**Kick-off: demonstration robot for the training workshop**

Our training workshop needs a small two-wheeled robot for open days and for the apprentices' first programming lessons. They will build it themselves. We need one this year and plan no series.

It roams a dry indoor floor on its own, notices walls and skirting boards (40 mm high or more) before a wheel or the electronics touches them, and turns away. That must also work when only the strip in front of one wheel is blocked. On demand it obeys an ordinary television remote. Visitors should see how it works.

Targets:
- Speed: 0.2 m/s under remote control, 0.1 m/s when roaming.
- Heading can be set in steps of 2 degrees or finer, for drawing figures on the floor.
- It crosses floor edges and cable covers up to 3 mm high, met head-on.
- Supply: 12 V nominal from the AA cells that we stock, for 2 hours of driving. The battery comes out without tools.
- 100 mA at 5 V stays free for the apprentices' experiments.
- It travels in our lending box, 200 mm wide, 180 mm long and 160 mm high inside, ready to run.
- Mass: 900 g at most with cells.

It will be handled by beginners. Allow a pull of 20 N on any motor connector and 40 N on the controller chip, which gets swapped. People will also pick the robot up by its battery and let it hang; allow 18 N for that.

Bought parts and material should stay under 100 euros. Our own hours are not counted, but there is no money for tooling. How it is made, and where we buy, is open.

The designer's answer:

**What the floor and the box ask for**

I size for 900 g, 8.8 N, and take 750 g, 7.4 N, as the light case. On a flat floor the drag is a few tenths of a newton, so the 3 mm edge sets the torque. Speed, heading steps and the tool-free battery then decide the drive and the layout.

**Counting steps instead of measuring them**

Geared DC motors would be lighter, but they need encoders and a control loop to hold a heading. Two 1.8 degree stepper motors on the wheels' own axes need neither. I choose 12 V unipolar motors with a NEMA 17 face, rated at 0.06 N m running and 0.09 N m peak.

At 200 steps a second, one turn, a 72 mm wheel covers π × 72 = 226 mm. A 60 mm wheel would give 0.19 m/s and miss the target. The treads run 133 mm apart, so one opposite step of 1.13 mm on each wheel turns the robot by 2 × 1.13 / 133 rad = 0.97 degrees.

On a 3 mm edge the contact lies √(36² − 33²) = 14.4 mm ahead of the axle. With the mass centre about 9 mm behind the axle and the tail support at 66 mm, the wheels then carry 8.8 × (66 − 8.8) / (66 + 14.4) = 6.3 N. That takes 6.3 × 14.4 = 90 N mm, plus about 25 N mm for the tail's drag, or 58 N mm a motor against 60. At 750 g it is 48 N mm.

**Where the battery goes**

Eight AA cells give 12 V. Laid over the motors they would be easy to reach, but the mass centre would then sit almost on the axle and nothing would hold the tail down. I put the cells two by two by two in a long holder, 29.6 mm square and 106 mm long, running rearward between the motors. Its middle is 31.8 mm behind the axle, so 205 g × 31.8 / 750 g puts the whole robot's mass centre about 9 mm back. The tail then carries 7.4 × 8.8 / 66 = 1 N.

Braking lifts the tail at about 9.81 × 8.8 / 33 = 2.6 m/s², with the mass centre estimated 33 mm up. The controller therefore ramps at 2 m/s² at most.

**A frame that lets the screws in**

The motors stand back to back, 42 mm apart. A folded U-channel between them looks simplest, but the screws that reach through a motor from behind are 45 mm long and can't enter a 30 mm channel. So the frame is a flat 2 mm aluminium bracket and two separate 6 mm aluminium cheeks. Each cheek is screwed to its motor on the bench, then lowered onto the bracket and held by two M3 screws from below.

The motor stays closed on two of its own screws, whose heads sit in holes in the cheek. The two mounting screws replace the other pair. Their tips stand 6.1 mm out of the motor's face, 1.9 mm short of the wheel.

With the whole weight on one wheel, the moment about the inner edge of the cheek's foot is 8.8 × 51.5 = 453 N mm. The screw line lies 3 mm from that edge, so the two M3 screws must hold 151 N together. Over 2 × 5 mm² that is 15 MPa, where even mild steel screws yield only at 240 MPa.

The cheeks' inner faces are 30 mm apart and guide the pack with 0.2 mm on each side.

**The tail slides**

A caster would roll, but it swings over when the robot backs off and nudges the heading. I use a fixed acetal runner, 8 mm wide, with 16 degree ramps both ways. They start 7 mm above the floor in front and about 5.9 mm behind, so 3 mm edges pass. At 1 N and a friction of 0.3 it drags with 0.3 N, against 60 / 36 = 1.7 N at each wheel rim.

A heel on the runner stands 4 mm above the bracket and stops the pack. When the robot hangs by its pack, 18 N at its upper edge, × 5 mm over a root of 8 × 3² / 6 = 12 mm³, gives 7.5 MPa, about an eighth of what acetal bears.

**Touch, for the price of some wire**

Ranging sensors would need no contact, but the 100 euros go mainly into motors, battery and controller. Two microswitches with feelers of twisted hook-up wire do the job. The feelers reach 67 mm ahead of the axle, 31 mm beyond the wheels, and 15 mm outside each wheel.

The switch stops a feeler after 12 degrees, which lets a wall push it back about 13 mm. At 100 steps a second, 0.113 m/s, the robot brakes in 0.113² / (2 × 2) m = 3.2 mm, plus about a step of delay. At full speed it needs 12.8 mm and may bend a feeler, so it roams at the lower rate.

A 9 mm plywood nose block lifts the switches and is the pack's front stop. A 0.5 mm PET foil on its back keeps the holder's bare links off the switch lugs.

**Wheels from one plywood offcut**

Discs of 9 mm plywood, with bore and rim routed in one set-up, cost almost nothing. The nose block comes from the same sheet. Plywood won't hold a set screw, so a turned aluminium hub is pressed into each disc and clamps the 5 mm shaft on its flat. A glued strip of 1 mm natural rubber gives grip.

**Controller and wiring**

A 97 by 33.5 mm perforated board lies across the motors, open to view. Eight transistors rated at 0.8 A switch coils of 0.16 A. With two coils on in each motor and 30 mA of logic, the robot draws 0.67 A. A 1.1 A resettable fuse and a 3 A slide switch sit in the supply.

The 5 V regulator drops 7 V. With the free 100 mA in use it sheds 7 × 0.13 = 0.9 W, so it gets a small finned heat sink.

Board screws would have to land in the motors or the cheeks' edges. Instead, two pads of 3 mm acrylic foam tape hold the board on a sheet of card glued over motors and cheeks. The left plug's 20 N acts on 245 mm², 0.08 MPa on average; of the chip's 40 N the same pad takes about 21 N, 0.09 MPa. Both pulls are off centre: if the left pad takes the tilt alone, its worst edge sees just under the 0.5 MPa that I allow, and in fact the larger right pad shares the tilt.

Each motor's five leads rise through a printed sleeve to a keyed plug. Four leads run from the board's front edge to the switches. The infrared receiver stands on its own three stiff wires, clear of the capacitors. No cable crosses a moving joint.

**Making one of each**

For a single robot, moulds and dies are out. Bracket, cheeks and runner are cut from plate on the laser; the cheek's seat is then milled, because it sets the wheel square. The hub is turned, the heat sink milled, the sleeve printed. Card, pads and tread are cut flat. Both cheeks are the same part.

**Building and servicing it**

Runner, nose block, switches and foil go on the bracket first, then the two motor units. The pack slides in from the rear and drops in front of the heel; a hook-and-loop band holds it. Card, wired board, plugs, wheels and feelers follow. To take out the pack, unsnap the clip, open the band, lift the pack over the heel and draw it back.

**Check against the memo**

- Speed: met by calculation, 0.226 m/s remote and 0.113 m/s roaming.
- Heading steps: met, 0.97 degrees; wheel slip to be tested.
- 3 mm edge: missed as the cells run down, and to be tested forwards on fresh ones; backing over one lifts the tail, so the mass centre must move to more than 14.4 mm behind the axle, to be worked out with the new motors. At 12 V the torque isn't shown to suffice, as 58 N mm against 60 rests on guesses, and the tread needs a grip of about 0.6. On rechargeable cells at 9.6 V the torque falls by a fifth, to about 48 N mm, and nothing is left in hand. Alkaline cells sink further within the two hours, to about 1 V each, which calls for 58 × 12 / 8 = 87 N mm at 12 V. Before anything is ordered the motors must be changed for ones that run at 100 N mm, to cover the guesses, on no more than 0.16 A a coil, and that are less than 15 mm longer, so that the feelers still cover the wheels; whether such motors can be bought is to be checked. If they are longer, the mounting screws, the card and the wheels' places are to be worked out with them.
- Walls and one-sided obstacles: feeler reach met ahead, missed behind; stopping to be tested. Nothing looks back, so the controller counts its steps and, when roaming, backs only over ground it has just driven; under remote control the driver watches the rear.
- Television remote: receiver fitted; range to be tested.
- 12 V: met with alkaline cells. Two hours: to be tested; it takes 1.3 Ah, or 1.5 Ah with the experiments' share.
- Battery out without tools: met. Changing single cells means unwinding the tape round the pack.
- 100 mA at 5 V: within the regulator's 1 A; its temperature is to be tested. There is no socket for it, so experiments are soldered to the board.
- Box: met by the robot, 172 mm wide, about 156 mm long and about 141 mm high. The border's boards travel outside it.
- Mass: about 800 g by estimate with the motors drawn; the stronger pair may add 100 g at most, to be checked when they are chosen. At 900 g the mass centre, until it is moved, lies 205 × 31.8 / 900 = 7.2 mm back and braking lifts the tail at 9.81 × 7.2 / 33 = 2.1 m/s², so the 2 m/s² ramp is to be tested.
- Pulls of 20 N and 40 N: the foam holds by calculation; whether the card splits is to be tested.
- 18 N on the battery: the heel holds by calculation; the band is to be tested.
- Workings in view: met, there is no housing.
- 100 euros: not costed; the parts, with the stronger motors and the border, must be priced before ordering. Wire feelers and plywood wheels serve it.

I accept some weak spots. A slim chair leg met dead centre bears close to the feelers' pivots and may not trip them. Objects lower than about 21 mm pass under the feelers. Nothing senses a stair, or a wall behind the robot when it backs off. The wall stays open: a rear switch must be added, or the workshop asked whether backing blind over driven ground will do. The stair I don't accept, because up to 900 g could land on someone below: among visitors and in lessons alike the robot drives only inside a closed, fixed border of boards, which I add to the kit. It is set up away from any stair and is at least 40 mm high, which wheels of 36 mm radius can't climb. Whether the border holds at full speed is to be tested, and its boards add to the parts bill. The receiver's stalk bends if grabbed, and taking the board off destroys its pads. The model has neither the border nor the stronger motors yet: it still has those rated at 0.06 N m.

design.py (build123d, millimetres) builds the pieces and their assembly, and ends with product, the parts list, where each made piece names the folder of its shop programs. Its other words: bodies: what moves as one, the first standing still; joins: how the copies of a body hold; joints: a tree, each at 0 in the pose drawn; flexible: thin and springy; stops: copies that meet at the end of a range; rolls: how it runs on the floor; cables: drawn only; order: each copy with the way it comes from, and how far; show: about six seconds of the product at work; along: threaded on before the wire is fixed; in_place: wound, tied or threaded where it sits; yearly: how many are made in a year; spec: the ratings, loads, sizes and flows of such a product; drives: what moves each axis. Part 1 of 2:

FILE: design.py
"""Two-wheeled hobby robot: two stepper motors, a perforated board, two feelers and an infrared receiver."""

from math import asin, atan2, cos, pi, radians, sin, tan

from build123d import *


# Wheels
wheel_d, wheel_w = 72, 9
tread_t, tread_seam, seam_angle = 1, 0.6, 6  # the seam stands so far ahead of the top
tread_grooves, groove_w, groove_depth = 110, 0.15, 0.3
disc_d = wheel_d - 2 * tread_t
axle_z = wheel_d / 2
wheel_x = 62  # inner face
wheel_bore, lead_in = 10, 0.5
hub_d, hub_l = 14, 5.5
hub_spigot_d = wheel_bore + 0.08  # the knurl rises to about 10.4 and is pressed into the disc
hub_screw_d, hub_screw_l = 3, 5

# Motors: NEMA 17 face, four M3 on a 31 mm square, pilot 22 x 2, 5 mm shaft
motor_w, motor_corner, motor_gap = 42, 3.5, 42
front_cap_l, stator_l, rear_cap_l = 10, 12, 11
motor_l = front_cap_l + stator_l + rear_cap_l
motor_x = motor_gap / 2 + motor_l  # mounting face
motor_top = axle_z + motor_w / 2
screw_pitch, screw_d, screw_hole = 31, 3, 3.4
mounting_screw_l = 45  # through the two front holes; the tips stand out toward the wheels
tie_screw_l, tie_head_d, tie_head_h = 30, 5.6, 2.4  # the motor's own screws stay in its two rear holes
register_d, register_l, register_play = 50, 1, 0.02  # lips on the caps' corners centre them on the stator
pilot_d, pilot_h = 22, 2
shaft_d, shaft_play, shaft_l, shaft_flat = 5, 0.02, 17, 0.5
stator_z = -front_cap_l - stator_l / 2
rotor_d, rotor_teeth, air_gap, magnet_d, magnet_l = 22, 50, 0.1, 18, 2
cup_l = (stator_l - magnet_l) / 2
poles, pole_w, shoe_r, shoe_angle, yoke_r = 8, 4, 12.7, 34, 18
tooth_gap, tooth_depth = 0.7, 0.6
coil_r, coil_l, coil_build = 13.4, 4, 2.4
former_t, former_h, liner_t = 0.8, 3.6, 0.4
bearing_d, bearing_w, bearing_inner_d, spacer_l = 16, 5, 8.5, 4  # ball bearing 625
washer_t, cap_room_r, cap_boss_d, cap_floor = 0.6, 18.6, 20, 4
lead_window, lead_board_l, lead_board_y = 8, 7, -19.5
sleeve_d, sleeve_wall, sleeve_h = 9, 1, 24
sleeve_x, sleeve_z = 29, axle_z - 4.5
sleeve_back, sleeve_pad_w, sleeve_window_w = 4.7, 7, 5

# Frame: a flat bracket with a shelf at the nose and a tongue under the cells, and a cheek for each motor
sheet_t, floor_z = 2, 8
deck_z = floor_z + sheet_t
cheek_t, cheek_window_d, tie_head_hole = 6, 30, 6
cheek_x = (motor_gap - cheek_t) / 2
neck_w = motor_gap - 2 * cheek_t  # the cheeks guide the pack with 0.2 to spare on each side
wing_span, wing_w, wing_play = 47, 34, 0.2  # the cheeks stand on the wings
cheek_screw_pitch, cheek_screw_l, cheek_thread_l, cheek_core_d, cheek_core_l = 18, 8, 8, 2.5, 10
cheek_screws = [(side * cheek_x, way * cheek_screw_pitch / 2) for side in (-1, 1) for way in (-1, 1)]
sunk_head, head_sink = 2.24, 0.1  # ISO 10642: the head across, in diameters; it lies so far under the face
nose_w, nose_front, nose_back, nose_r = 40, -36, -24, 1
tail_w, tail_end, tail_r = 24, 83, 4
block_h = 9

# Runner under the tail: its ramps ride over a 5 mm edge either way, and its heel is the pack's rear stop
runner_y, runner_w, runner_front, runner_angle, runner_r = 66, 8, 26, 16, 10
heel_t, heel_h, heel_r, heel_play = 3, 4, 1, 0.2
runner_screw_d, runner_screw_l, runner_screw_pitch, runner_hole_d = 2, 6, 18, 2.4
runner_screws = [(0, runner_y + way * runner_screw_pitch / 2) for way in (-1, 1)]

# Feeler switches: subminiature pattern, two holes 9.5 apart
switch_l, switch_w, switch_t = 19.8, 10.2, 6.4
switch_x, switch_y = 10.2, -31
switch_z = deck_z + block_h + switch_t / 2
switch_pitch, switch_hole_y, nose_hole_d = 9.5, 2.2, 2.4
nose_screws = [(side * switch_x + way * switch_pitch / 2, switch_y + switch_hole_y) for side in (-1, 1) for way in (-1, 1)]
lug_xs, lug_l, lug_t = (-8.1, 0.7, 8.1), 3.2, 0.5  # common, normally open, normally closed
lug_eye_y = switch_y + switch_w / 2 + 2
lever_l, lever_w, lever_t, lever_angle, lever_tail = 19, 3.6, 0.3, 12, 1.8
pivot_x, pivot_y = -7.8, -switch_w / 2 - lever_t / 2  # from the middle of the switch
button_at = 5.4  # from the pivot
pull_up_l, pull_up_z = 11.5, switch_z + switch_t / 2 + 1.3

# Feelers: a length of hook-up wire, folded double and twisted by hand; left and right are mirrored
wire_d, core_d, bare_gap = 1.2, 0.8, 0.3  # hook-up wire over its PVC, its solid core, and from a joint to the PVC
twist_r, twist_turns = 0.7, 6.25
feeler_root, feeler_arm, feeler_hook = 17.5, 24, 18.5  # stripped length, straight arm, straight return
feeler_bends = ((12, -28), (30, 40), (14, 76))  # radius, angle
eye_r, eye_neck_r, eye_flare = 1.8, 4, 10
binding_d, binding_l, binding_at = 4.2, 6, (-6.5, -33.4)
binding_axis = Plane((0, 0, 6.5), z_dir=(-0.6, -0.7, -0.4))

# Battery: eight IEC R6 (AA) cells, two by two by two, with PP3 snap studs
cell_d, cell_l, bay_d, cell_pitch = 14.3, 50.3, 14.6, 15
holder_w, holder_l, holder_wall, holder_front = cell_pitch + bay_d, 106, 1.2, -21.2
holder_rear = holder_front + holder_l
tape_w, tape_t, tape_y = 48, 0.1, 35
strap_w, strap_t, strap_y = 12, 1.5, 22
holder_z = deck_z + tape_t + holder_w / 2
rivet_d, rivet_head, rivet_tail, contact_d, link_t, spring_l = 2, 0.5, 0.3, 6, 0.3, 2
shield_w, shield_h, shield_t, shield_r = 28, 28, 0.5, 2  # clear foil between the pack's bare links and the switches' lugs
block_back = holder_front - link_t - rivet_tail - shield_t  # the nose block is the pack's front stop
snap_pitch, snap_h, snap_stud_d, snap_socket_d = 12.7, 2.5, 5.8, 8.4
clip_w, clip_h, clip_t = 23, 13, 4
clip_z = holder_z + cell_pitch / 2

# Card under the board
card_t, card_left, card_front, card_step_x, card_left_rear = 0.5, -47, -12, -19, 20
card_right, card_rear = 53.4, 24  # where the lips start to rise
lip_l, lip_angle, lip_r, lip_relief = 4.5, 60, 1, 1
# Pads of foam tape: a field of the grid (first column and row, last column and row), then its windows for the solder joints
pad_t, pad_r = 3, 0.5
left_pad = (2, 0, 9, 7), ((2, 0, 2, 0), (4, 1, 8, 1), (7, 3, 9, 7), (6, 4, 6, 4), (2, 7, 5, 7))
right_pad = (26, 0, 37, 10), ((33, 0, 37, 2), (27, 1, 31, 1), (26, 3, 28, 10), (31, 3, 31, 3), (29, 5, 29, 5), (35, 7, 36, 7), (31, 9, 31, 9))

# Perforated board, square to the axle; places are (column, row) on the 2.54 mm grid
grid, columns, rows, board_margin, board_t = 2.54, 38, 13, 1.5, 1.6
hole_d = 1
board_x, board_y = -42.5, -8.5  # the first hole
board_z = motor_top + card_t + pad_t
board_top = board_z + board_t
rear_notch, front_notch, notch_r = (8.5, 8.5), (32.5, 2.5), 0.6
grip = 0.04  # interference of plugs, pins and contacts
lead_stub = 1.2  # clipped leads under the board
chip_at, crystal_at, regulator_at, power_switch_at = (17.5, 6.5), (16, 3), (4, 8), (36, 11)
fuse_at, fuse_via = (1, 7.5), (3, 7)  # a chip on lands of its own on the solder side, where the grid isn't drilled
bypass_at = (regulator_at[0], regulator_at[1] - 1)  # the regulator's input capacitor, an 0805 chip on the solder side
undrilled = [(column, row) for column in range(3) for row in (7, 8)] + [fuse_via, bypass_at]
header_at = ((6, 1), (29, 1))
transistor_at = [(10, row) for row in (10, 7, 4, 1)] + [(25, row) for row in (11, 8, 5, 2)]
bulk_at, logic_at, filter_at = (31, 9), (0.5, 2), (35.5, 7)
red_led_at, green_led_at = (21.5, 3), (21.5, 1)
stalk_at = {"blue": (0, 4), "red": (1, 4), "green": (6, 4)}
supply_at = {"red": (1, 6), "black": (0, 6)}
nose_at = {"red": (2, 0), "left": (18, 0), "right": (19, 0), "blue": (24, 0)}
return_resistor_at = ((23, 3), (23, 0))
bulk_size, logic_size, filter_size = (13, 25), (8, 11.5), (5, 11)  # diameter, height
bulk_reach = 3  # holes from the axial capacitor's foot to its top lead
can_sleeve = 0.5
crystal_l, crystal_w, crystal_h, crystal_rim = 11, 4.6, 13.4, 0.4  # HC-49/U
chip_l, chip_w, chip_t, chip_ways, chip_rows, socket_h = 25.4, 6.4, 3.3, 10, 3, 4.2  # DIP-20, rows 7.62 apart
# Wire links: colour, first hole, last hole, and the way between as column, row, height
links = (("blue", (11, 8), (23, 8), ((11.6, 9, 4.4), (14, 10.2, 5), (18, 10.5, 4), (21.5, 10, 4.4), (22.8, 9, 3.8))),
         ("red", (7, 7), (16, 9), ((7.9, 7.9, 2.6), (10, 8.5, 2.6), (12.3, 9.6, 3), (14.8, 9.7, 3))),
         ("black", (8, 7), (11, 5), ((8.6, 6, 2.8), (9.9, 5.5, 3))),
         ("red", (13, 2), (18, 2), ((14.2, 1.7, 3), (16.8, 1.7, 3))),
         ("green", (14, 1), (28, 7), ((14.8, 1.2, 5), (17.5, 1.6, 7.5), (21.5, 2, 8.5), (25, 3.6, 9), (27.4, 6, 5))),
         ("blue", (23, 4), (29, 5), ((24.1, 3.5, 2.8), (25.8, 3.6, 2.8), (27.9, 4.5, 3))),
         ("red", (22, 4), (31, 3), ((23, 3.5, 4.2), (25.2, 3.5, 4.4), (28, 3.2, 3.4), (29.8, 3, 3))),
         ("blue", (18, 1), (20, 1), ((19, 1, 2.6),)),
         ("bare", (11, 0), (14, 0), ((11.6, 0, 1.2), (13.4, 0, 1.2))))
header_l, header_w, header_h, header_wall, header_floor, plug_h, ways = 14.6, 5, 6.5, 0.7, 2, 10, 5
tab_back, tab_t, tab_hole_z = 3.15, 1.3, 15.5  # TO-220; the tab faces forward, so the input (pin 1) is the right leg
sink_w, sink_d, sink_h, sink_base, sink_screw_d = 12, 6, 20, 3, 3
sink_grooves = ((-3.75, 1.5), (0, 3.5), (3.75, 1.5))  # middle, width

# Infrared receiver on its stalk: TSOP17 pattern
receiver_w, receiver_h, receiver_t, lens_r = 10, 12.5, 4, 2.75
receiver_legs = {"blue": -3.81, "red": -1.27, "green": 3.81}
bead_at, bead_d = 5.5, 2.1
receiver_plane = Plane(Location((-46.5, 28.5, 131)) * Rot(0, 0, 38) * Rot(35, 0, 0))
stalk_rise, stalk_lean, stalk_radii = 5, (-6, 18.5, 25), (6, 8)
stalk_neck, stalk_neck_r, bead_hold = 5.5, 5, 0.3
green_stalk = ((0, 0, 24), (-12, 10, 33), (-14, 19, 45)), (6, 10, 25)  # corners and radii; it arches over the heat sink
wrap_from, wrap_l = 11, 17
lead_d, motor_lead_d, link_d, bare_link_d = 1.3, 1, 1, 0.6


def on_grid(column, row):
    return column * grid, row * grid


def on_board(column, row, height=0):
    return Vector(board_x + column * grid, board_y + row * grid, board_top + height)


def grid_places():
    return [(c, r) for c in range(columns) for r in range(rows) if not (c < rear_notch[0] and r > rear_notch[1] or c > front_notch[0] and r < front_notch[1])]


def board_holes():
    return [place for place in grid_places() if place not in undrilled]


def board_corners():
    left, right, front, rear = -board_margin, (columns - 1) * grid + board_margin, -board_margin, (rows - 1) * grid + board_margin
    spare = board_margin - grid / 2
    ax, ay = rear_notch[0] * grid - spare, rear_notch[1] * grid + spare
    bx, by = front_notch[0] * grid + spare, front_notch[1] * grid - spare
    return [(left, front), (bx, front), (bx, by), (right, by), (right, rear), (ax, rear), (ax, ay), (left, ay)]


# ---- Wheels


def make_wheel_disc():
    with BuildPart() as disc:
        with BuildSketch():
            Circle(disc_d / 2)
            Circle(wheel_bore / 2, mode=Mode.SUBTRACT)
        extrude(amount=wheel_w)
        chamfer(disc.faces().sort_by(Axis.Z)[0].inner_wires()[0].edges(), lead_in)
    return disc.part


def make_tread():
    """A ribbed strip wrapped round the disc; the butt seam lies on +x."""
    with BuildPart() as tread:
        with BuildSketch():
            Circle(wheel_d / 2)
            Circle(disc_d / 2, mode=Mode.SUBTRACT)
            with Locations((disc_d / 2, 0)):
                Rectangle(4 * tread_t, tread_seam, mode=Mode.SUBTRACT)
            with PolarLocations(wheel_d / 2, tread_grooves, start_angle=180 / tread_grooves):
                Rectangle(2 * groove_depth, groove_w, mode=Mode.SUBTRACT)
        extrude(amount=wheel_w)
    return tread.part


def make_hub():
    with BuildPart() as hub:
        with BuildSketch(Plane.XZ) as section:
            Polygon((shaft_d / 2, -hub_l), (hub_d / 2, -hub_l), (hub_d / 2, 0), (hub_spigot_d / 2, 0), (hub_spigot_d / 2, wheel_w), (shaft_d / 2, wheel_w), align=None)
            chamfer(section.vertices().group_by(Axis.Y)[0] + section.vertices().group_by(Axis.Y)[-1], lead_in)
        revolve(axis=Axis.Z)
        with BuildSketch(Plane.XZ):
            with Locations((0, -hub_l / 2)):
                Circle(hub_screw_d / 2)
        extrude(amount=-hub_d, mode=Mode.SUBTRACT)
    return hub.part


# ---- Stepper motor: z = 0 is the mounting face, and the leads leave toward -y


def motor_outline(corner, hole):
    with BuildSketch() as outline:
        Rectangle(motor_w, motor_w)
        chamfer(outline.vertices(), corner)
        with GridLocations(screw_pitch, screw_pitch, 2, 2):
            Circle(hole / 2, mode=Mode.SUBTRACT)
    return outline.sketch


def corners_outside(diameter):
    with BuildSketch() as corners:
        add(motor_outline(motor_corner, screw_hole))
        Circle(diameter / 2, mode=Mode.SUBTRACT)
    return corners.sketch


def ring(outer, inner, length):
    with BuildPart() as part:
        with BuildSketch():
            Circle(outer / 2)
            Circle(inner / 2, mode=Mode.SUBTRACT)
        extrude(amount=length)
    return part.part


def make_front_cap():
    with BuildPart() as cap:
        extrude(motor_outline(motor_corner, screw_d), amount=-front_cap_l)
        chamfer(cap.faces().sort_by(Axis.Z)[-1].outer_wire().edges(), 0.5)
        extrude(Pos(0, 0, -front_cap_l) * corners_outside(register_d + register_play), amount=-register_l)
        Cylinder(pilot_d / 2, pilot_h, align=(Align.CENTER, Align.CENTER, Align.MIN))
        with BuildSketch(Plane.XY.offset(-front_cap_l)):
            RegularPolygon(cap_room_r, poles, major_radius=False, rotation=180 / poles)
        extrude(amount=front_cap_l - cap_floor, mode=Mode.SUBTRACT)
        with BuildSketch(Plane.XY.offset(spacer_l - front_cap_l)):
            Circle(cap_boss_d / 2)
        extrude(amount=front_cap_l - spacer_l - cap_floor)
        with Locations(Plane((0, 0, spacer_l - front_cap_l), z_dir=(0, 0, -1))):
            CounterBoreHole(bearing_inner_d / 2 + 0.5, bearing_d / 2, bearing_w)
    return cap.part


def make_rear_cap():
    seat_z = -front_cap_l - stator_l - spacer_l
    with BuildPart() as cap:
        extrude(Pos(0, 0, -motor_l) * motor_outline(motor_corner, screw_hole), amount=rear_cap_l)
        chamfer(cap.faces().sort_by(Axis.Z)[0].outer_wire().edges(), 0.5)
        extrude(Pos(0, 0, rear_cap_l - motor_l) * corners_outside(register_d + register_play), amount=register_l)
        with BuildSketch(Plane.XY.offset(cap_floor - motor_l)):
            RegularPolygon(cap_room_r, poles, major_radius=False, rotation=180 / poles)
            Rectangle(lead_window, motor_w, align=(Align.CENTER, Align.MAX))
        extrude(amount=rear_cap_l, mode=Mode.SUBTRACT)
        with BuildSketch(Plane.XY.offset(seat_z)):
            Circle(cap_boss_d / 2)
        extrude(amount=cap_floor - motor_l - seat_z)
        with Locations((0, 0, seat_z)):
            CounterBoreHole(bearing_inner_d / 2 + 0.5, bearing_d / 2, bearing_w + washer_t)
    return cap.part


def make_stator():
    """A stack of laminations: eight poles of five teeth; its corners are stepped for the caps' lips."""
    bore_r, tooth_angle = rotor_d / 2 + air_gap, 360 / rotor_teeth
    slot_w = 2 * bore_r * sin(radians(360 / poles - shoe_angle) / 2)
    with BuildPart() as stator:
        with BuildSketch():
            add(motor_outline(motor_corner + 1, screw_hole))
            RegularPolygon(yoke_r, poles, major_radius=False, rotation=180 / poles, mode=Mode.SUBTRACT)
            Circle(shoe_r)
            with PolarLocations(0, poles):
                Rectangle(yoke_r + 1, pole_w, align=(Align.MIN, Align.CENTER))
            Circle(bore_r, mode=Mode.SUBTRACT)
            with PolarLocations(shoe_r - 1, poles, start_angle=180 / poles):
                Rectangle(3, slot_w, mode=Mode.SUBTRACT)
            for tooth in (-1.5, -0.5, 0.5, 1.5):
                with PolarLocations(bore_r, poles, start_angle=tooth * tooth_angle):
                    Rectangle(2 * tooth_depth, tooth_gap, mode=Mode.SUBTRACT)
        extrude(amount=stator_l / 2, both=True)
        for end in (-1, 1):
            extrude(Pos(0, 0, end * stator_l / 2) * corners_outside(register_d), amount=-end * register_l, mode=Mode.SUBTRACT)
    return stator.part


def make_coil_former():
    """Lies on the stator's end (z = 0) and lines the pole necks."""
    with BuildPart() as former:
        with BuildSketch():
            RegularPolygon(cap_room_r - 0.2, poles, major_radius=False, rotation=180 / poles)
            RegularPolygon(coil_r + coil_l, poles, major_radius=False, rotation=180 / poles, mode=Mode.SUBTRACT)
            with PolarLocations(coil_r, poles):
                Rectangle(former_t, 2 * pole_w, align=(Align.MAX, Align.CENTER))
        extrude(amount=former_h)
        with BuildSketch():
            with PolarLocations(coil_r, poles):
                Rectangle(coil_l, pole_w + 2 * liner_t, align=(Align.MIN, Align.CENTER))
        extrude(amount=former_t)
        with BuildSketch():
            with PolarLocations(coil_r, poles):
                Rectangle(coil_l, pole_w + 2 * liner_t, align=(Align.MIN, Align.CENTER))
                Rectangle(coil_l, pole_w, align=(Align.MIN, Align.CENTER), mode=Mode.SUBTRACT)
        extrude(amount=liner_t - stator_l / 2)
    return former.part


def make_coil():
    wide, high = pole_w + 2 * liner_t, stator_l + 2 * former_t
    with BuildPart() as coil:
        with BuildSketch(Plane.YZ):
            RectangleRounded(wide + 2 * coil_build, high + 2 * coil_build, coil_build + 0.6)
            Rectangle(wide, high, mode=Mode.SUBTRACT)
        extrude(amount=coil_l)
    return coil.part


def make_lead_board():
    with BuildPart() as board:
        Box(lead_window - 0.4, lead_board_l, former_t, align=(Align.CENTER, Align.MIN, Align.MAX))
    return board.part


def make_shaft():
    with BuildPart() as shaft:
        with BuildSketch(Plane.XY.offset(shaft_l)):
            Circle((shaft_d - shaft_play) / 2)
        extrude(amount=-(shaft_l + front_cap_l + stator_l + spacer_l + bearing_w))
        chamfer(shaft.edges().filter_by(GeomType.CIRCLE), 0.3)
        with Locations((0, shaft_d / 2 - shaft_flat, pilot_h + 0.5)):
            Box(shaft_d, shaft_d, shaft_l, align=(Align.CENTER, Align.MIN, Align.MIN), mode=Mode.SUBTRACT)
    return shaft.part


def make_rotor_cup():
    with BuildPart() as cup:
        with BuildSketch():
            Circle(rotor_d / 2)
            Circle((shaft_d - shaft_play) / 2, mode=Mode.SUBTRACT)
            with PolarLocations(rotor_d / 2, rotor_teeth):
                Rectangle(2 * tooth_depth, tooth_gap, mode=Mode.SUBTRACT)
        extrude(amount=cup_l)
    return cup.part


def make_rotor_magnet():
    return ring(magnet_d, shaft_d - shaft_play, magnet_l)


def make_rotor_spacer():
    return ring(bearing_inner_d - 1, shaft_d - shaft_play, spacer_l)


def make_bearing_inner():
    return ring(bearing_inner_d, shaft_d - shaft_play, bearing_w)


def make_bearing_outer():
    return ring(bearing_d, bearing_inner_d + 0.1, bearing_w)


def make_wave_washer():
    return ring(bearing_d - 0.2, bearing_d - 4, washer_t)


def make_tie_screw():
    return pan_screw(screw_d, tie_screw_l, tie_head_d, tie_head_h)


def make_lead_sleeve():
    """Stands on the motor's front; the leads come in through its back and rise out of its top."""
    with BuildPart() as sleeve:
        with BuildSketch():
            Circle(sleeve_d / 2)
            Rectangle(sleeve_pad_w, sleeve_back, align=(Align.CENTER, Align.MIN))
        extrude(amount=sleeve_h)
        with Locations((0, 0, sleeve_h)):
            Hole(sleeve_d / 2 - sleeve_wall, sleeve_h - sleeve_wall)
        with Locations((0, 0, sleeve_wall)):
            Box(sleeve_window_w, sleeve_d, lead_window, align=(Align.CENTER, Align.MIN, Align.MIN), mode=Mode.SUBTRACT)
    return sleeve.part


# ---- Frame


def nose_outline(back):
    with BuildSketch() as nose:
        with Locations((0, nose_front)):
            RectangleRounded(nose_w, back - nose_front, nose_r, align=(Align.CENTER, Align.MIN))
        with Locations(*nose_screws):
            Circle(nose_hole_d / 2, mode=Mode.SUBTRACT)
    return nose.sketch


def countersink_d(d):
    return sunk_head * d + 2 * head_sink


def make_bracket():
    """The underside is z = 0, below the middle of the axle."""
    with BuildPart() as bracket:
        with BuildSketch():
            add(nose_outline(nose_back))
            with Locations((0, nose_back - nose_r)):
                RectangleRounded(neck_w, motor_w / 2 - nose_back + nose_r, nose_r, align=(Align.CENTER, Align.MIN))
            RectangleRounded(wing_span, wing_w, nose_r)
            RectangleRounded(tail_w, tail_end, tail_r, align=(Align.CENTER, Align.MIN))
            with Locations(*cheek_screws):
                Circle(screw_hole / 2, mode=Mode.SUBTRACT)
        extrude(amount=sheet_t)
        with Locations(*[(x, y, sheet_t) for x, y in runner_screws]):
            CounterSinkHole(runner_hole_d / 2, countersink_d(runner_screw_d) / 2, counter_sink_angle=90)
    return bracket.part


def cheek_outline(spare=0):
    """y = 0 is the seat. Two horns straddle the bracket's wing and bear on its neck; spare is left in the notch for milling."""
    with BuildSketch() as outline:
        with Locations((0, -sheet_t)):
            Rectangle(motor_w, motor_top - floor_z, align=(Align.CENTER, Align.MIN))
        chamfer(outline.vertices().group_by(Axis.Y)[-1], motor_corner)
        with Locations((0, -spare)):
            Rectangle(wing_w + wing_play - 2 * spare, sheet_t, align=(Align.CENTER, Align.MAX), mode=Mode.SUBTRACT)
        chamfer(outline.vertices().group_by(Axis.Y)[0].sort_by(Axis.X)[1:3], lead_in + spare)
        with Locations((0, axle_z - deck_z)):
            Circle(cheek_window_d / 2, mode=Mode.SUBTRACT)
    return outline.sketch


def cheek_holes(way):
    """The motor's front (-1) or rear (1) pair."""
    return [(way * screw_pitch / 2, axle_z - deck_z + up * screw_pitch / 2) for up in (-1, 1)]


def make_cheek():
    """The heads of the motor's tie screws locate in the rear holes. Countersunk on both faces, it serves either side."""
    with BuildPart() as cheek:
        extrude(cheek_outline(), amount=cheek_t / 2, both=True)
        with Locations(*cheek_holes(1)):
            Hole(tie_head_hole / 2)
        with Locations(*[Plane((x, y, face * cheek_t / 2), z_dir=(0, 0, face)) for x, y in cheek_holes(-1) for face in (-1, 1)]):
            CounterSinkHole(screw_hole / 2, countersink_d(screw_d) / 2, counter_sink_angle=90)
        with Locations(Plane.XZ):
            with GridLocations(cheek_screw_pitch, 1, 2, 1):
                Hole(cheek_core_d / 2, cheek_core_l)
                CounterSinkHole(screw_d / 2, screw_hole / 2, cheek_thread_l, counter_sink_angle=90)
    return cheek.part


def runner_outline():
    """The origin touches the floor, and +x points to the tail."""
    slope, drop = tan(radians(runner_angle)), runner_r / cos(radians(runner_angle)) - runner_r
    heel = holder_rear + heel_play - runner_y
    end, top = heel + heel_t, deck_z + heel_h
    with BuildSketch() as outline:
        Polygon((0, -drop), (end, end * slope - drop), (end, top), (heel, top), (heel, floor_z), (-runner_front, floor_z), (-runner_front, runner_front * slope - drop), align=None)
        fillet(outline.vertices().filter_by_position(Axis.X, heel, end), heel_r)
        fillet(outline.vertices().sort_by(Axis.Y)[0], runner_r)
    return outline.sketch


def make_runner():
    with BuildPart() as runner:
        extrude(runner_outline(), amount=runner_w / 2, both=True)
        with Locations(Plane.XZ):
            with GridLocations(runner_screw_pitch, 1, 2, 1):
                Hole(runner_screw_d / 2)
    return runner.part


def make_nose_block():
    with BuildPart() as block:
        extrude(nose_outline(block_back), amount=block_h)
    return block.part


def make_pack_shield():
    with BuildPart() as shield:
        with BuildSketch():
            RectangleRounded(shield_w, shield_h, shield_r, align=(Align.CENTER, Align.MIN))
        extrude(amount=shield_t)
    return shield.part


# ---- Feelers


def make_switch_case():
    with BuildPart() as case:
        with BuildSketch():
            RectangleRounded(switch_l, switch_w, 0.2)
            with Locations((pivot_x, pivot_y)):
                Circle(1.3)
            with Locations((-switch_pitch / 2, switch_hole_y), (switch_pitch / 2, switch_hole_y)):
                Circle(nose_hole_d / 2, mode=Mode.SUBTRACT)
        extrude(amount=switch_t / 2, both=True)
        with Locations((pivot_x, pivot_y)):
            Cylinder(1.35, lever_w + 0.2, mode=Mode.SUBTRACT)
            Cylinder(0.45, switch_t, mode=Mode.SUBTRACT)
        with Locations((pivot_x + button_at, pivot_y)):
            Box(2.8, 6, 3.2, mode=Mode.SUBTRACT)
    return case.part


def make_switch_lever():
    """About its pivot, released; its tail lies on the case and ends the return."""
    with BuildPart() as lever:
        with BuildSketch():
            Rectangle(lever_l, lever_t, rotation=-lever_angle, align=(Align.MIN, Align.CENTER))
            Rectangle(lever_tail, lever_t, align=(Align.MAX, Align.CENTER))
            Circle(0.6)
        extrude(amount=lever_w / 2, both=True)
        Cylinder(0.4, switch_t)
    return lever.part


def make_switch_button():
    with BuildPart() as button:
        with Locations(Rot(0, 0, -lever_angle) * Pos(button_at, lever_t / 2)):
            Box(1.8, 2.4, 2.9, align=(Align.CENTER, Align.MIN, Align.CENTER))
    return button.part


def make_switch_lug():
    with BuildPart() as lug:
        with BuildSketch():
            Rectangle(2.2, lug_l, align=(Align.CENTER, Align.MIN))
            with Locations((0, lug_eye_y - switch_y - switch_w / 2)):
                Circle(0.3, mode=Mode.SUBTRACT)
        extrude(amount=lug_t / 2, both=True)
    return lug.part


def make_pull_up():
    """A resistor that lies on the switch; its rear lead drops through the lug's eye, which is the origin."""
    rise = pull_up_z - switch_z
    with BuildPart() as resistor:
        with BuildLine():
            FilletPolyline((0, 0, -1), (0, 0, rise), (0, -pull_up_l, rise), radius=1)
        with BuildSketch(Plane.XY.offset(-1)):
            Circle(0.275)
        sweep()
        with BuildSketch(Plane.XY.offset(rise)):
            with Locations((0, -6)):
                RectangleRounded(2.3, 6.3, 0.7)
            split(bisect_by=Plane.YZ)
        revolve(axis=Axis((0, 0, rise), (0, 1, 0)))
    return resistor.part


def feeler_line():
    """The line that both strands wind round, from the lever's tip to the neck of the eye."""
    along = Vector(1, 0).rotate(Axis.Z, -lever_angle)
    start = along * (lever_l + bare_gap) + Vector(0, -(lever_t + core_d) / 2).rotate(Axis.Z, -lever_angle)
    with BuildLine() as line:
        knee = JernArc(start, along, *feeler_bends[0])
        arm = Line(knee @ 1, knee @ 1 + (knee % 1) * feeler_arm)
        bow = JernArc(arm @ 1, arm % 1, *feeler_bends[1])
        hook = JernArc(bow @ 1, bow % 1, *feeler_bends[2])
        Line(hook @ 1, hook @ 1 + (hook % 1) * feeler_hook)
    return line.wire()


def feeler_path():
    """Out along one strand, round the eye and back along the other."""
    line, up, steps = feeler_line(), Vector(0, 0, 1), round(8 * twist_turns) + 2
    out, back = [], []
    for step in range(steps + 1):
        share = step / steps
        turn = 2 * pi * twist_turns * (step - min(step, 2) + min(step, 2) ** 2 / 4 - max(step - steps + 2, 0) ** 2 / 4) / (steps - 2)  # the twist eases in and out
        offset = (up * cos(turn) + (line % share).cross(up) * sin(turn)) * twist_r
        out.append(line @ share + offset)
        back.append(line @ share - offset)
    flare = radians(eye_flare)
    flank_l = (eye_r * cos(flare) - twist_r - eye_neck_r * (1 - cos(flare))) / sin(flare)
    with BuildLine() as path:
        Spline(*out, tangents=(line % 0, line % 1), tangent_scalars=(1, 1))
        neck = JernArc(out[-1], line % 1, eye_neck_r, -eye_flare)
        flank = Line(neck @ 1, neck @ 1 + (neck % 1) * flank_l)
        eye = JernArc(flank @ 1, flank % 1, eye_r, 180 + 2 * eye_flare)
        flank = Line(eye @ 1, eye @ 1 + (eye % 1) * flank_l)
        TangentArc(flank @ 1, back[-1], tangent=flank % 1)
        Spline(*back[::-1], tangents=(-(line % 1), -(line % 0)), tangent_scalars=(1, 1))
    return path.wire()


def hook_up_wire(path, first, last):
    """Insulated along the path; the stripped core runs straight on from its ends, first and last long."""
    with BuildPart() as wire:
        with BuildSketch(Plane(path @ 0, z_dir=path % 0)):
            Circle(wire_d / 2)
        sweep(path=path)
        for end, length in ((0, -first), (1, last)):
            with BuildSketch(Plane(path @ end, z_dir=path % end)):
                Circle(core_d / 2)
            extrude(amount=length)
    return wire.part


def make_feeler():
    """Both stripped ends are soldered along the lever."""
    return hook_up_wire(feeler_path(), feeler_root, feeler_root)


def make_nose_binding():
    """Tape round the four nose leads."""
    # Its free end is stuck to the top of the left switch and relieves the lugs
    with BuildPart() as binding:
        Box(4, 3, 2 * tape_t, align=(Align.CENTER, Align.CENTER, Align.MIN))
        with BuildSketch():
            Rectangle(2.5, 2 * tape_t, rotation=50)
        extrude(amount=binding_axis.origin.Z)
        with Locations(binding_axis):
            Cylinder(binding_d / 2, binding_l)
            Cylinder(binding_d / 2 - 2 * tape_t, 2 * binding_l, mode=Mode.SUBTRACT)
    return binding.part


# ---- Battery: the holder's front face is y = 0, its middle line the y axis


def make_cell_holder():
    with BuildPart() as holder:
        with BuildSketch(Plane.XZ):
            RectangleRounded(holder_w, holder_w, bay_d / 2)
            with GridLocations(cell_pitch, cell_pitch, 2, 2):
                Circle(rivet_d / 2, mode=Mode.SUBTRACT)
        extrude(amount=-holder_l)
        with BuildSketch(Plane.XZ.offset(-holder_wall)):
            with PolarLocations(cell_pitch * 2**0.5, 4, start_angle=45):
                SlotCenterToCenter(cell_pitch * 2**0.5, bay_d)
        extrude(amount=2 * holder_wall - holder_l, mode=Mode.SUBTRACT)
    return holder.part


def make_cell():
    with BuildPart() as cell:
        Cylinder(cell_d / 2, cell_l - 1.2, align=(Align.CENTER, Align.CENTER, Align.MIN))
        chamfer(cell.edges().filter_by(GeomType.CIRCLE), 0.45)
        Cylinder(2.55, cell_l, align=(Align.CENTER, Align.CENTER, Align.MIN))
    return cell.part


def make_holder_rivet():
    """z = 0 is the end wall's outer face, and +z points to the cell."""
    with BuildPart() as rivet:
        with BuildSketch(Plane.XZ):
            Polygon((0, -link_t - rivet_tail), (1.4, -link_t - rivet_tail), (1.4, -link_t), (rivet_d / 2, -link_t), (rivet_d / 2, holder_wall),
                    (contact_d / 2, holder_wall), (contact_d / 2, holder_wall + rivet_head), (0, holder_wall + rivet_head), align=None)
        revolve(axis=Axis.Z)
    return rivet.part


def make_holder_spring():
    """The contact spring at its fitted length; its first turn grips the rivet's head."""
    return ring(contact_d + 1.2, contact_d - grip, rivet_head + spring_l)


def make_holder_link():
    with BuildPart() as link:
        with BuildSketch():
            SlotCenterToCenter(cell_pitch, 5)
            with GridLocations(cell_pitch, 1, 2, 1):
                Circle(rivet_d / 2, mode=Mode.SUBTRACT)
        extrude(amount=-link_t)
    return link.part


def snap_cup(outer):
    """PP3 snap terminal; its rivet is the origin."""
    with BuildPart() as cup:
        with Locations(((cell_pitch - snap_pitch) / 2, 0)):
            Cylinder(outer / 2, snap_h, align=(Align.CENTER, Align.CENTER, Align.MAX))
            with Locations((0, 0, -link_t)):
                Cylinder(outer / 2 - link_t, snap_h, align=(Align.CENTER, Align.CENTER, Align.MAX), mode=Mode.SUBTRACT)
        Hole(rivet_d / 2)
    return cup.part


def make_snap_stud():
    return snap_cup(snap_stud_d)


def make_snap_socket():
    return snap_cup(snap_socket_d)


def make_battery_clip():
    with BuildPart() as clip:
        with BuildSketch(Plane.XZ):
            RectangleRounded(clip_w, clip_h, 4)
        extrude(amount=-clip_t)
        fillet(clip.faces().sort_by(Axis.Y)[-1].edges(), 2)
        with BuildSketch(Plane.XZ):
            with Locations((-snap_pitch / 2, 0)):
                Circle(snap_stud_d / 2)
            with Locations((snap_pitch / 2, 0)):
                Circle(snap_socket_d / 2)
        extrude(amount=-snap_h, mode=Mode.SUBTRACT)
    return clip.part


def make_pack_tape():
    """One turn of tape round the holder and its cells."""
    with BuildPart() as tape:
        with BuildSketch(Plane.XZ):
            RectangleRounded(holder_w + 2 * tape_t, holder_w + 2 * tape_t, bay_d / 2 + tape_t)
            RectangleRounded(holder_w, holder_w, bay_d / 2, mode=Mode.SUBTRACT)
        extrude(amount=-tape_w)
    return tape.part


def make_pack_strap():
    """Drawn taut round the holder and the bracket's tongue."""
    half, low = holder_w / 2, floor_z - holder_z
    to_cell = Vector(cell_pitch / 2 - tail_w / 2, -cell_pitch / 2 - low)
    slope = atan2(to_cell.Y, to_cell.X) - asin(bay_d / 2 / to_cell.length)
    knee = low + (half - tail_w / 2) * tan(slope)
    with BuildSketch(Plane.XZ) as inside:
        Polygon((-half, half), (-half, knee), (-tail_w / 2, low), (tail_w / 2, low), (half, knee), (half, half), align=None)
        fillet(inside.vertices().sort_by(Axis.Y)[2:], bay_d / 2)
    with BuildPart() as strap:
        extrude(offset(inside.sketch, strap_t, mode=Mode.PRIVATE), amount=strap_w, dir=(0, 1, 0))
        extrude(inside.sketch, amount=strap_w, dir=(0, 1, 0), mode=Mode.SUBTRACT)
    return strap.part


# ---- Board


def lip_section():
    """A turned-up edge of the card, which rises from the origin toward +x."""
    with BuildSketch() as section:
        with BuildLine():
            for radius in (lip_r, lip_r + card_t):
                bend = JernArc((0, lip_r + card_t - radius), (1, 0), radius, lip_angle)
                tip = Line(bend @ 1, bend @ 1 + (bend % 1) * lip_l) @ 1
            Line((0, 0), (0, card_t))
            PolarLine(tip, card_t, lip_angle + 90)
        make_face()
    return section.sketch


def card_outline():
    with BuildSketch() as outline:
        Polygon((card_left, card_front), (card_right, card_front), (card_right, card_rear - lip_relief), (card_right - lip_relief, card_rear), (card_step_x, card_rear),
                (card_step_x - card_rear + card_left_rear, card_left_rear), (card_left, card_left_rear), align=None)
    return outline.sketch


def make_card():
    right_lip = Plane((card_right, card_front, 0), (1, 0, 0), (0, -1, 0)) * lip_section()
    rear_lip = Plane((card_step_x, card_rear, 0), (0, 1, 0), (1, 0, 0)) * lip_section()
    with BuildPart() as card:
        extrude(card_outline(), amount=card_t)
        extrude(right_lip, amount=card_rear - lip_relief - card_front, dir=(0, 1, 0))
        extrude(rear_lip, amount=card_right - lip_relief - card_step_x, dir=(1, 0, 0))
    return card.part


def field(first_column, first_row, last_column, last_row):
    """A rectangle of the grid's squares."""
    middle = on_grid((first_column + last_column) / 2, (first_row + last_row) / 2)
    with BuildSketch() as squares:
        with Locations(middle):
            Rectangle(*on_grid(last_column - first_column + 1, last_row - first_row + 1))
    return squares.sketch


def board_pad(whole, windows):
    """The origin lies under the board's first hole."""
    with BuildPart() as pad:
        with BuildSketch() as outline:
            add(field(*whole))
            add([field(*window) for window in windows], mode=Mode.SUBTRACT)
            fillet(outline.vertices(), pad_r)
        extrude(amount=pad_t)
    return pad.part


def make_left_board_pad():
    return board_pad(*left_pad)


def make_right_board_pad():
    return board_pad(*right_pad)


def make_board():
    with BuildPart() as board:
        with BuildSketch() as outline:
            Polygon(*board_corners(), align=None)
            fillet(outline.vertices(), notch_r)
            with Locations(*[on_grid(*hole) for hole in board_holes()]):
                Circle(hole_d / 2, mode=Mode.SUBTRACT)
        extrude(amount=board_t)
    return board.part


def leads(count, rise):
    """A row of clipped leads along x, through the board (whose top is z = 0)."""
    with BuildPart() as row:
        with BuildSketch(Plane.XY.offset(rise)):
            with GridLocations(grid, 1, count, 1):
                Rectangle(0.65, 0.65)
        extrude(amount=-(rise + board_t + lead_stub))
    return row.part


def make_chip_socket():
    with BuildPart() as socket:
        with BuildSketch():
            Rectangle(chip_l, (chip_rows + 1) * grid)
            Rectangle(chip_l - 2 * grid, 1.6 * grid, mode=Mode.SUBTRACT)
        extrude(amount=socket_h)
        Box(chip_l - grid / 2, 2 * chip_w, 1, mode=Mode.SUBTRACT)
        with GridLocations(1, chip_rows * grid, 1, 2):
            add(leads(chip_ways, 1))
        with Locations((0, 0, socket_h)):
            with GridLocations(grid, chip_rows * grid, chip_ways, 2):
                Box(0.5, 0.3 - grip, 2 * chip_t, mode=Mode.SUBTRACT)
    return socket.part


def make_chip():
    """z = 0 is the socket's top; the notch and the dimple mark pin 1."""
    with BuildPart() as chip:
        with Locations((0, 0, 0.4)):
            Box(chip_l, chip_w, chip_t, align=(Align.CENTER, Align.CENTER, Align.MIN))
        chamfer(chip.faces().sort_by(Axis.Z)[-1].edges(), 0.3)
        with Locations((-chip_l / 2, 0, chip_t + 0.4)):
            Cylinder(1, 1.2, mode=Mode.SUBTRACT)
            with Locations((grid, -chip_w / 4)):
                Cylinder(0.6, 0.4, mode=Mode.SUBTRACT)
    return chip.part


def make_chip_pin():
    """A pin of the front row, over its way in the socket."""
    with BuildPart() as pin:
        Box(0.5, 0.3, 3, align=(Align.CENTER, Align.CENTER, Align.MAX))
        Box(1.5, 0.3, 2, align=(Align.CENTER, Align.CENTER, Align.MIN))
        with Locations((0, 0, 2)):
            Box(1.5, (chip_rows * grid - chip_w) / 2, 0.3, align=(Align.CENTER, Align.MIN, Align.MAX))
    return pin.part


def radial_capacitor(diameter, height):
    """The aluminium can, with its vent cross and leads."""
    with BuildPart() as can:
        with Locations((0, 0, can_sleeve)):
            Cylinder(diameter / 2 - can_sleeve, height - 2 * can_sleeve, align=(Align.CENTER, Align.CENTER, Align.MIN))
        with Locations((0, 0, height - can_sleeve)):
            Box(diameter / 2, 0.3, 0.4, mode=Mode.SUBTRACT)
            Box(0.3, diameter / 2, 0.4, mode=Mode.SUBTRACT)
        add(leads(2, can_sleeve))
    return can.part


def make_bulk_capacitor():
    """An axial capacitor stood on end; its top lead is bent over and down to the board."""
    (diameter, height), reach = bulk_size, bulk_reach * grid
    top = height - can_sleeve
    with BuildPart() as can:
        with Locations((0, 0, can_sleeve)):
            Cylinder(diameter / 2 - can_sleeve, top - can_sleeve, align=(Align.CENTER, Align.CENTER, Align.MIN))
        with BuildSketch(Plane.XY.offset(top)):
            Circle(0.3 * diameter)
            Circle(0.15 * diameter, mode=Mode.SUBTRACT)
        extrude(amount=-can_sleeve, mode=Mode.SUBTRACT)
        with BuildLine():
            FilletPolyline((0, 0, top), (0, 0, height + 0.8), (-reach, 0, height + 0.8), (-reach, 0, -board_t - lead_stub), radius=1)
        with BuildSketch(Plane.XY.offset(top)):
            Circle(0.4)
        sweep()
        add(leads(1, can_sleeve))
    return can.part


def capacitor_sleeve(diameter, height):
    with BuildPart() as sleeve:
        with BuildSketch(Plane.XZ) as section:
            with Locations((0.38 * diameter, 0)):
                Rectangle(0.12 * diameter, height, align=Align.MIN)
            fillet(section.vertices().group_by(Axis.X)[-1], 0.55)
            with Locations((0, can_sleeve)):
                Rectangle(diameter / 2 - can_sleeve, height - 2 * can_sleeve, align=Align.MIN, mode=Mode.SUBTRACT)
            with Locations((diameter / 2 + 0.5, 2)):
                Circle(0.8, mode=Mode.SUBTRACT)
        revolve(axis=Axis.Z)
    return sleeve.part


def make_bulk_capacitor_sleeve():
    return capacitor_sleeve(*bulk_size)


def make_logic_capacitor():
    return radial_capacitor(*logic_size)


def make_logic_capacitor_sleeve():
    return capacitor_sleeve(*logic_size)


def make_filter_capacitor():
    return radial_capacitor(*filter_size)


def make_filter_capacitor_sleeve():
    return capacitor_sleeve(*filter_size)


def make_crystal():
    """A drawn can, welded to the rim of its base."""
    with BuildPart() as crystal:
        with BuildSketch():
            SlotOverall(crystal_l - 2 * crystal_rim, crystal_w - 2 * crystal_rim)
        extrude(amount=crystal_h)
        fillet(crystal.faces().sort_by(Axis.Z)[-1].edges(), crystal_rim)
        with BuildSketch():
            SlotOverall(crystal_l, crystal_w)
        extrude(amount=2 * crystal_rim)
        with GridLocations(2 * grid, 1, 2, 1):
            add(leads(1, 0))
    return crystal.part


def make_led():
    """3 mm lamp; its flange stands on z = 0."""
    with BuildPart() as led:
        with BuildSketch(Plane.XZ) as section:
            Rectangle(1.5, 5.2, align=Align.MIN)
            fillet(section.vertices().group_by(Axis.Y)[-1].sort_by(Axis.X)[-1], 1.45)
            Rectangle(1.9, 1, align=Align.MIN)
        revolve(axis=Axis.Z)
        add(leads(2, 0))
    return led.part


def make_regulator():
    with BuildPart() as regulator:
        add(leads(3, 3))
        with Locations((0, -tab_back, 3)):
            Box(10, 4.4, 9, align=(Align.CENTER, Align.MIN, Align.MIN))
            Box(10, tab_t, tab_hole_z, align=(Align.CENTER, Align.MIN, Align.MIN))
        with Locations(Pos(0, 0, tab_hole_z) * Rot(90, 0, 0)):
            Hole(1.85)
    return regulator.part


def make_heat_sink():
    """Its back (y = 0) bears on the regulator's TO-220 tab."""
    with BuildPart() as sink:
        with BuildSketch():
            Rectangle(sink_w, sink_d, align=(Align.CENTER, Align.MAX))
            for middle, width in sink_grooves:
                with Locations((middle, -sink_base)):
                    Rectangle(width, sink_d, align=(Align.CENTER, Align.MAX), mode=Mode.SUBTRACT)
        extrude(amount=sink_h)
        with Locations(Pos(0, 0, tab_hole_z) * Rot(-90, 0, 0)):
            Hole(sink_screw_d / 2)
    return sink.part


def make_header():
    with BuildPart() as header:
        Box(header_l, header_w, header_h, align=(Align.CENTER, Align.CENTER, Align.MIN))
        with Locations((0, 0, header_floor)):
            Box(header_l - 2 * header_wall, header_w - 2 * header_wall, header_h, align=(Align.CENTER, Align.CENTER, Align.MIN), mode=Mode.SUBTRACT)
            with GridLocations((ways - 1) * grid, 1, 2, 1):
                Box(1.2, header_w, header_h, align=(Align.CENTER, Align.MAX, Align.MIN), mode=Mode.SUBTRACT)
        add(leads(ways, header_h - 0.5))
    return header.part


def make_motor_plug():
    """Keyed by two ribs; z = 0 is the board."""
    with BuildPart() as plug:
        with BuildSketch(Plane.XY.offset(header_floor)):
            Rectangle(header_l - 2 * header_wall + grip, header_w - 2 * header_wall + grip)
            with GridLocations((ways - 1) * grid, 1, 2, 1):
                Rectangle(1, header_w / 2, align=(Align.CENTER, Align.MAX))
        extrude(amount=header_h - header_floor)
        with BuildSketch(Plane.XY.offset(header_h)):
            Rectangle(header_l - 0.8, header_w)
            Rectangle(header_l + 2, 2.2)
        extrude(amount=plug_h - header_h)
        with BuildSketch(Plane.XY.offset(plug_h)):
            with GridLocations(grid, 1, ways, 1):
                Rectangle(1.7, 2.4)
        extrude(amount=header_h - plug_h, mode=Mode.SUBTRACT)
        add(leads(ways, header_h), mode=Mode.SUBTRACT)
    return plug.part


# ---- Receiver


def make_receiver():
    with BuildPart() as receiver:
        Box(receiver_w, receiver_h, receiver_t, align=(Align.CENTER, Align.MIN, Align.CENTER))
        with Locations(Pos(0, receiver_h - 4.5, receiver_t / 2 + 1.8 - lens_r) * Rot(90, 0, 0)):
            Cylinder(lens_r, 7)
        with Locations(*[(leg, 0) for leg in receiver_legs.values()]):
            Box(1.4, 2, receiver_t, mode=Mode.SUBTRACT)
    return receiver.part


def make_receiver_leg():
    """A tinned leg with the solder bead that takes the stalk wire."""
    with BuildPart() as leg:
        with Locations((0, 1)):
            Box(0.6, bead_at + 1, 0.4, align=(Align.CENTER, Align.MAX, Align.CENTER))
        with Locations((0, -bead_at)):
            Sphere(bead_d / 2)
        with BuildSketch(Plane.XZ.offset(bead_at - bead_hold)):
            Circle(core_d / 2 + 0.02)
        extrude(amount=bead_d, mode=Mode.SUBTRACT)
    return leg.part


def stalk_wire(colour):
    """From the wire's hole in the board up to its bead on the receiver; the insulation stands on the board."""
    foot, leg, short = on_board(*stalk_at[colour]), receiver_legs[colour], bead_d / 2 + bare_gap
    ends = [receiver_plane.from_local_coords((leg, -bead_at - back, 0)) - foot for back in (stalk_neck, short)]
    knee = Vector(0, 0, stalk_rise)
    corners, radii = green_stalk if colour == "green" else ((knee, knee + Vector(stalk_lean)), stalk_radii)
    with BuildLine() as path:
        FilletPolyline((0, 0, 0), *corners, *ends, radius=(*radii, stalk_neck_r))
    return hook_up_wire(path.wire(), board_t + lead_stub, short + bead_hold)


def make_blue_stalk_wire():
    return stalk_wire("blue")


def make_red_stalk_wire():
    return stalk_wire("red")


def make_green_stalk_wire():
    return stalk_wire("green")


def make_stalk_wrap():
    """Brown tape round the red stalk wire, which runs along z, and the two battery leads beside it."""
    with BuildPart() as wrap:
        with BuildSketch():
            with Locations((lead_d + 0.05, 0)):
                SlotCenterToCenter(2 * lead_d + 0.1, wire_d + 0.9)
                with Locations((0.7, 0)):
                    SlotCenterToCenter(lead_d, lead_d + 0.2, mode=Mode.SUBTRACT)
            Circle(wire_d / 2 + 0.02, mode=Mode.SUBTRACT)
        extrude(amount=wrap_l)
    return wrap.part


# ---- Standard parts


def pan_screw(d, length, head_d, head_h):
    """ISO 7045"""
    with BuildPart() as screw:
        Cylinder(head_d / 2, head_h, align=(Align.CENTER, Align.CENTER, Align.MIN))
        fillet(screw.edges().sort_by(Axis.Z)[-1], head_h / 2)
        Cylinder(d / 2, length, align=(Align.CENTER, Align.CENTER, Align.MAX))
        with Locations((0, 0, head_h)):
            Box(d, d / 5, head_h, mode=Mode.SUBTRACT)
            Box(d / 5, d, head_h, mode=Mode.SUBTRACT)
    return screw.part


def nut(d, across, height):
    """ISO 4032"""
    with BuildPart() as part:
        with BuildSketch():
            RegularPolygon(across / 2, 6, major_radius=False)
            Circle(d / 2, mode=Mode.SUBTRACT)
        extrude(amount=height)
    return part.part


def rod(d, length):
    with BuildPart() as part:
        with BuildSketch():
            Circle(d / 2)
        extrude(amount=-length)
        chamfer(part.edges().filter_by(GeomType.CIRCLE).sort_by(Axis.Z)[0], 0.12 * d)
    return part.part


def hex_socket(across, depth):
    with BuildPart() as socket:
        with BuildSketch():
            RegularPolygon(across / 2, 6, major_radius=False)
        extrude(amount=-depth)
    return socket.part


def countersunk_screw(d, length, key):
    """ISO 10642"""
    with BuildPart() as screw:
        add(rod(d, length))
        Cone(d / 2, sunk_head * d / 2, (sunk_head - 1) * d / 2, align=(Align.CENTER, Align.CENTER, Align.MAX))
        add(hex_socket(key, 0.4 * d), mode=Mode.SUBTRACT)
    return screw.part


def make_mounting_screw():
    return countersunk_screw(screw_d, mounting_screw_l, 2)


def make_runner_screw():
    return countersunk_screw(runner_screw_d, runner_screw_l, 1.3)


def make_cheek_screw():
    """ISO 7380"""
    head_r, head_h = 2.85, 1.65
    with BuildPart() as screw:
        with BuildSketch(Plane.XZ):
            with BuildLine():
                Polyline((1.2, head_h), (0, head_h), (0, 0), (head_r, 0), (head_r, 0.3))
                RadiusArc((1.2, head_h), (head_r, 0.3), 3)
            make_face()
        revolve(axis=Axis.Z)
        add(rod(screw_d, cheek_screw_l))
        with Locations((0, 0, head_h)):
            add(hex_socket(2, 1.1), mode=Mode.SUBTRACT)
    return screw.part


def make_nose_screw():
    return pan_screw(2, 20, 4, 1.6)


def make_nose_nut():
    """ISO 10511 M2, with a nylon insert"""
    with BuildPart() as lock_nut:
        add(nut(2, 4, 1.6))
        add(ring(3.8, 2, 2.2))
        chamfer(lock_nut.faces().sort_by(Axis.Z)[-1].outer_wire().edges(), 0.3)
    return lock_nut.part


def make_sink_screw():
    return pan_screw(sink_screw_d, 5, 5.6, 2.4)


def make_set_screw():
    with BuildPart() as screw:
        add(rod(hub_screw_d, hub_screw_l))
        add(hex_socket(1.5, 2), mode=Mode.SUBTRACT)
    return screw.part

# ---- Places: left first, then right

sides = (-1, 1)
flip = Rot(0, 180, 0)
motors = [Location((side * motor_x, 0, axle_z), (0, side * 90, 0)) for side in sides]
wheels = [motor * Pos(0, 0, wheel_x - motor_x) for motor in motors]
seams = [wheels[0] * Rot(0, 0, -seam_angle), wheels[1] * Rot(0, 0, 180 + seam_angle)]
front_holes, rear_holes = ([motor * Pos(x * screw_pitch / 2, y * screw_pitch / 2, -motor_l) for motor in motors for x in sides] for y in sides)
lengthwise = Plane.YZ.location
bearing_zs = (spacer_l - front_cap_l, -front_cap_l - stator_l - spacer_l - bearing_w)
switches = [Pos(-switch_x, switch_y, switch_z) * flip, Pos(switch_x, switch_y, switch_z)]
pivots = [switch * Pos(pivot_x, pivot_y) for switch in switches]
front_end, rear_end = (Location((0, holder_front, holder_z), (-90, 0, 0)), Location((0, holder_rear, holder_z), (90, 0, 0)))
bay = cell_pitch / 2
# each bay's frame stands at its minus end; the four bays are in series
bays = [front_end * Pos(-bay, -bay), rear_end * Pos(-bay, -bay), front_end * Pos(bay, bay), rear_end * Pos(bay, bay)]
regulator_place, chip_place = Pos(on_board(*regulator_at)), Pos(on_board(*chip_at))
wrap_plane = Plane(on_board(*stalk_at["red"], stalk_rise) + Vector(stalk_lean).normalized() * wrap_from, x_dir=Vector(0, 1, 0).cross(Vector(stalk_lean)), z_dir=stalk_lean)
binding_place = Pos(*binding_at, switch_z + switch_t / 2)

if __name__ == "__main__":
    disc, tread, hub, set_screw = make_wheel_disc(), make_tread(), make_hub(), make_set_screw()
    front_cap, rear_cap, stator, former, coil = make_front_cap(), make_rear_cap(), make_stator(), make_coil_former(), make_coil()
    lead_board, shaft, cup, magnet, spacer = make_lead_board(), make_shaft(), make_rotor_cup(), make_rotor_magnet(), make_rotor_spacer()
    inner_ring, outer_ring, washer, sleeve = make_bearing_inner(), make_bearing_outer(), make_wave_washer(), make_lead_sleeve()
    cheek, tie_screw, mounting_screw, cheek_screw = make_cheek(), make_tie_screw(), make_mounting_screw(), make_cheek_screw()
    runner_screw, nose_screw, nose_nut = make_runner_screw(), make_nose_screw(), make_nose_nut()
    case, lever, button, lug, pull_up, feeler = make_switch_case(), make_switch_lever(), make_switch_button(), make_switch_lug(), make_pull_up(), make_feeler()
    cell, rivet, spring, link = make_cell(), make_holder_rivet(), make_holder_spring(), make_holder_link()
    header, plug, leg, pin = make_header(), make_motor_plug(), make_receiver_leg(), make_chip_pin()
    assembly = Compound(children=[
        Location((0, 0, floor_z)) * make_bracket(),  # Bracket-1
        *[Pos(side * cheek_x, 0, deck_z) * lengthwise * cheek for side in sides],  # Cheek
        *[Location((x, y, floor_z)) * flip * cheek_screw for x, y in cheek_screws],  # Cheek screw
        Pos(0, runner_y) * lengthwise * make_runner(),  # Runner-1
        *[Location((x, y, deck_z - head_sink)) * runner_screw for x, y in runner_screws],  # Runner screw
        *[motor * front_cap for motor in motors],  # Motor front cap
        *[motor * rear_cap for motor in motors],  # Motor rear cap
        *[motor * Pos(0, 0, stator_z) * stator for motor in motors],  # Motor stator
        *[motor * Pos(0, 0, stator_z) * end * Pos(0, 0, stator_l / 2) * former for motor in motors for end in (Pos(), flip)],  # Motor coil former
        *[motor * Pos(0, 0, stator_z) * pole * coil for motor in motors for pole in PolarLocations(coil_r, poles)],  # Motor coil
        *[motor * Pos(0, lead_board_y, stator_z - stator_l / 2 - former_h) * lead_board for motor in motors],  # Motor lead board
        *[motor * Pos(0, 0, z) * outer_ring for motor in motors for z in bearing_zs],  # Motor bearing outer ring
        *[motor * Pos(0, 0, bearing_zs[1] - washer_t) * washer for motor in motors],  # Motor wave washer
        *[motor * shaft for motor in motors],  # Motor shaft
        *[motor * Pos(0, 0, stator_z) * end * Pos(0, 0, magnet_l / 2) * cup for motor in motors for end in (Pos(), flip * Rot(0, 0, 180 / rotor_teeth))],  # Motor rotor cup
        *[motor * Pos(0, 0, stator_z - magnet_l / 2) * magnet for motor in motors],  # Motor rotor magnet
        *[motor * Pos(0, 0, stator_z) * end * Pos(0, 0, stator_l / 2) * spacer for motor in motors for end in (Pos(), flip)],  # Motor rotor spacer
        *[motor * Pos(0, 0, z) * inner_ring for motor in motors for z in bearing_zs],  # Motor bearing inner ring
        *[place * flip * tie_screw for place in rear_holes],  # Motor tie screw
        *[place * Pos(0, 0, head_sink - cheek_t) * flip * mounting_screw for place in front_holes],  # Mounting screw
        *[Location((side * sleeve_x, -motor_w / 2 - sleeve_back, sleeve_z)) * sleeve for side in sides],  # Lead sleeve
        *[wheel * hub for wheel in wheels],  # Hub
        *[wheel * Pos(0, shaft_d / 2 - shaft_flat + hub_screw_l, -hub_l / 2) * Rot(-90, 0, 0) * set_screw for wheel in wheels],  # Set screw
        *[wheel * disc for wheel in wheels],  # Wheel disc
        *[seam * tread for seam in seams],  # Tread
        Location((0, 0, deck_z)) * make_nose_block(),  # Nose block-1
        Location((0, block_back + shield_t, deck_z), (90, 0, 0)) * make_pack_shield(),  # Pack shield-1
        *[switch * case for switch in switches],  # Switch case
        *[switch * Pos(x, switch_w / 2) * lug for switch in switches for x in lug_xs],  # Switch lug
        *[pivot * lever for pivot in pivots],  # Switch lever
        *[pivot * button for pivot in pivots],  # Switch button
        *[Location((x, y, floor_z)) * flip * nose_screw for x, y in nose_screws],  # Nose screw
        *[Location((x, y, switch_z + switch_t / 2), (0, 0, 90)) * nose_nut for x, y in nose_screws],  # Nose nut
        *[Location((side * (switch_x + lug_xs[1]), lug_eye_y, switch_z)) * pull_up for side in sides],  # Pull-up resistor
        pivots[0] * feeler,  # Blue feeler-1
        pivots[1] * feeler,  # White feeler-1
        binding_place * make_nose_binding(),  # Nose binding-1
        Location((0, holder_front, holder_z)) * make_cell_holder(),  # Cell holder-1
        *[place * end * rivet for end in (Pos(), Pos(0, 0, holder_l) * flip) for place in bays],  # Holder rivet
        *[place * Pos(0, 0, holder_wall) * spring for place in bays],  # Holder spring
        *[place * link for place in (front_end * Pos(-bay, 0) * Rot(0, 0, 90), front_end * Pos(bay, 0) * Rot(0, 0, 90), rear_end * Pos(0, -bay))],  # Holder link
        rear_end * Pos(-bay, bay) * make_snap_stud(),  # Holder snap stud-1
        rear_end * Pos(bay, bay) * Rot(0, 0, 180) * make_snap_socket(),  # Holder snap socket-1
        *[place * Pos(0, 0, holder_wall + rivet_head + spring_l + k * cell_l) * cell for place in bays for k in range(2)],  # Cell
        Location((0, holder_rear, clip_z)) * make_battery_clip(),  # Battery clip-1
        Location((0, tape_y, holder_z)) * make_pack_tape(),  # Pack tape-1
        Location((0, strap_y, holder_z)) * make_pack_strap(),  # Pack strap-1
        Location((0, 0, motor_top)) * make_card(),  # Card-1
        Location((board_x, board_y, board_z - pad_t)) * make_left_board_pad(),  # Left board pad-1
        Location((board_x, board_y, board_z - pad_t)) * make_right_board_pad(),  # Right board pad-1
        Location((board_x, board_y, board_z)) * make_board(),  # Board-1
        chip_place * make_chip_socket(),  # Chip socket-1
        chip_place * Pos(0, 0, socket_h) * make_chip(),  # Chip-1
        *[chip_place * Rot(0, 0, turn) * Pos(0, -chip_rows * grid / 2, socket_h) * way * pin for turn in (0, 180) for way in GridLocations(grid, 1, chip_ways, 1)],  # Chip pin
        Location(on_board(*bulk_at)) * make_bulk_capacitor(),  # Bulk capacitor-1
        Location(on_board(*bulk_at)) * make_bulk_capacitor_sleeve(),  # Bulk capacitor sleeve-1
        Location(on_board(*logic_at)) * make_logic_capacitor(),  # Logic capacitor-1
        Location(on_board(*logic_at)) * make_logic_capacitor_sleeve(),  # Logic capacitor sleeve-1
        Location(on_board(*filter_at)) * make_filter_capacitor(),  # Filter capacitor-1
        Location(on_board(*filter_at)) * make_filter_capacitor_sleeve(),  # Filter capacitor sleeve-1
        Location(on_board(*crystal_at)) * make_crystal(),  # Crystal-1
        Location(on_board(*red_led_at)) * make_led(),  # Red LED-1
        Location(on_board(*green_led_at)) * make_led(),  # Green LED-1
        regulator_place * make_regulator(),  # Regulator-1
        regulator_place * Pos(0, -tab_back) * make_heat_sink(),  # Heat sink-1
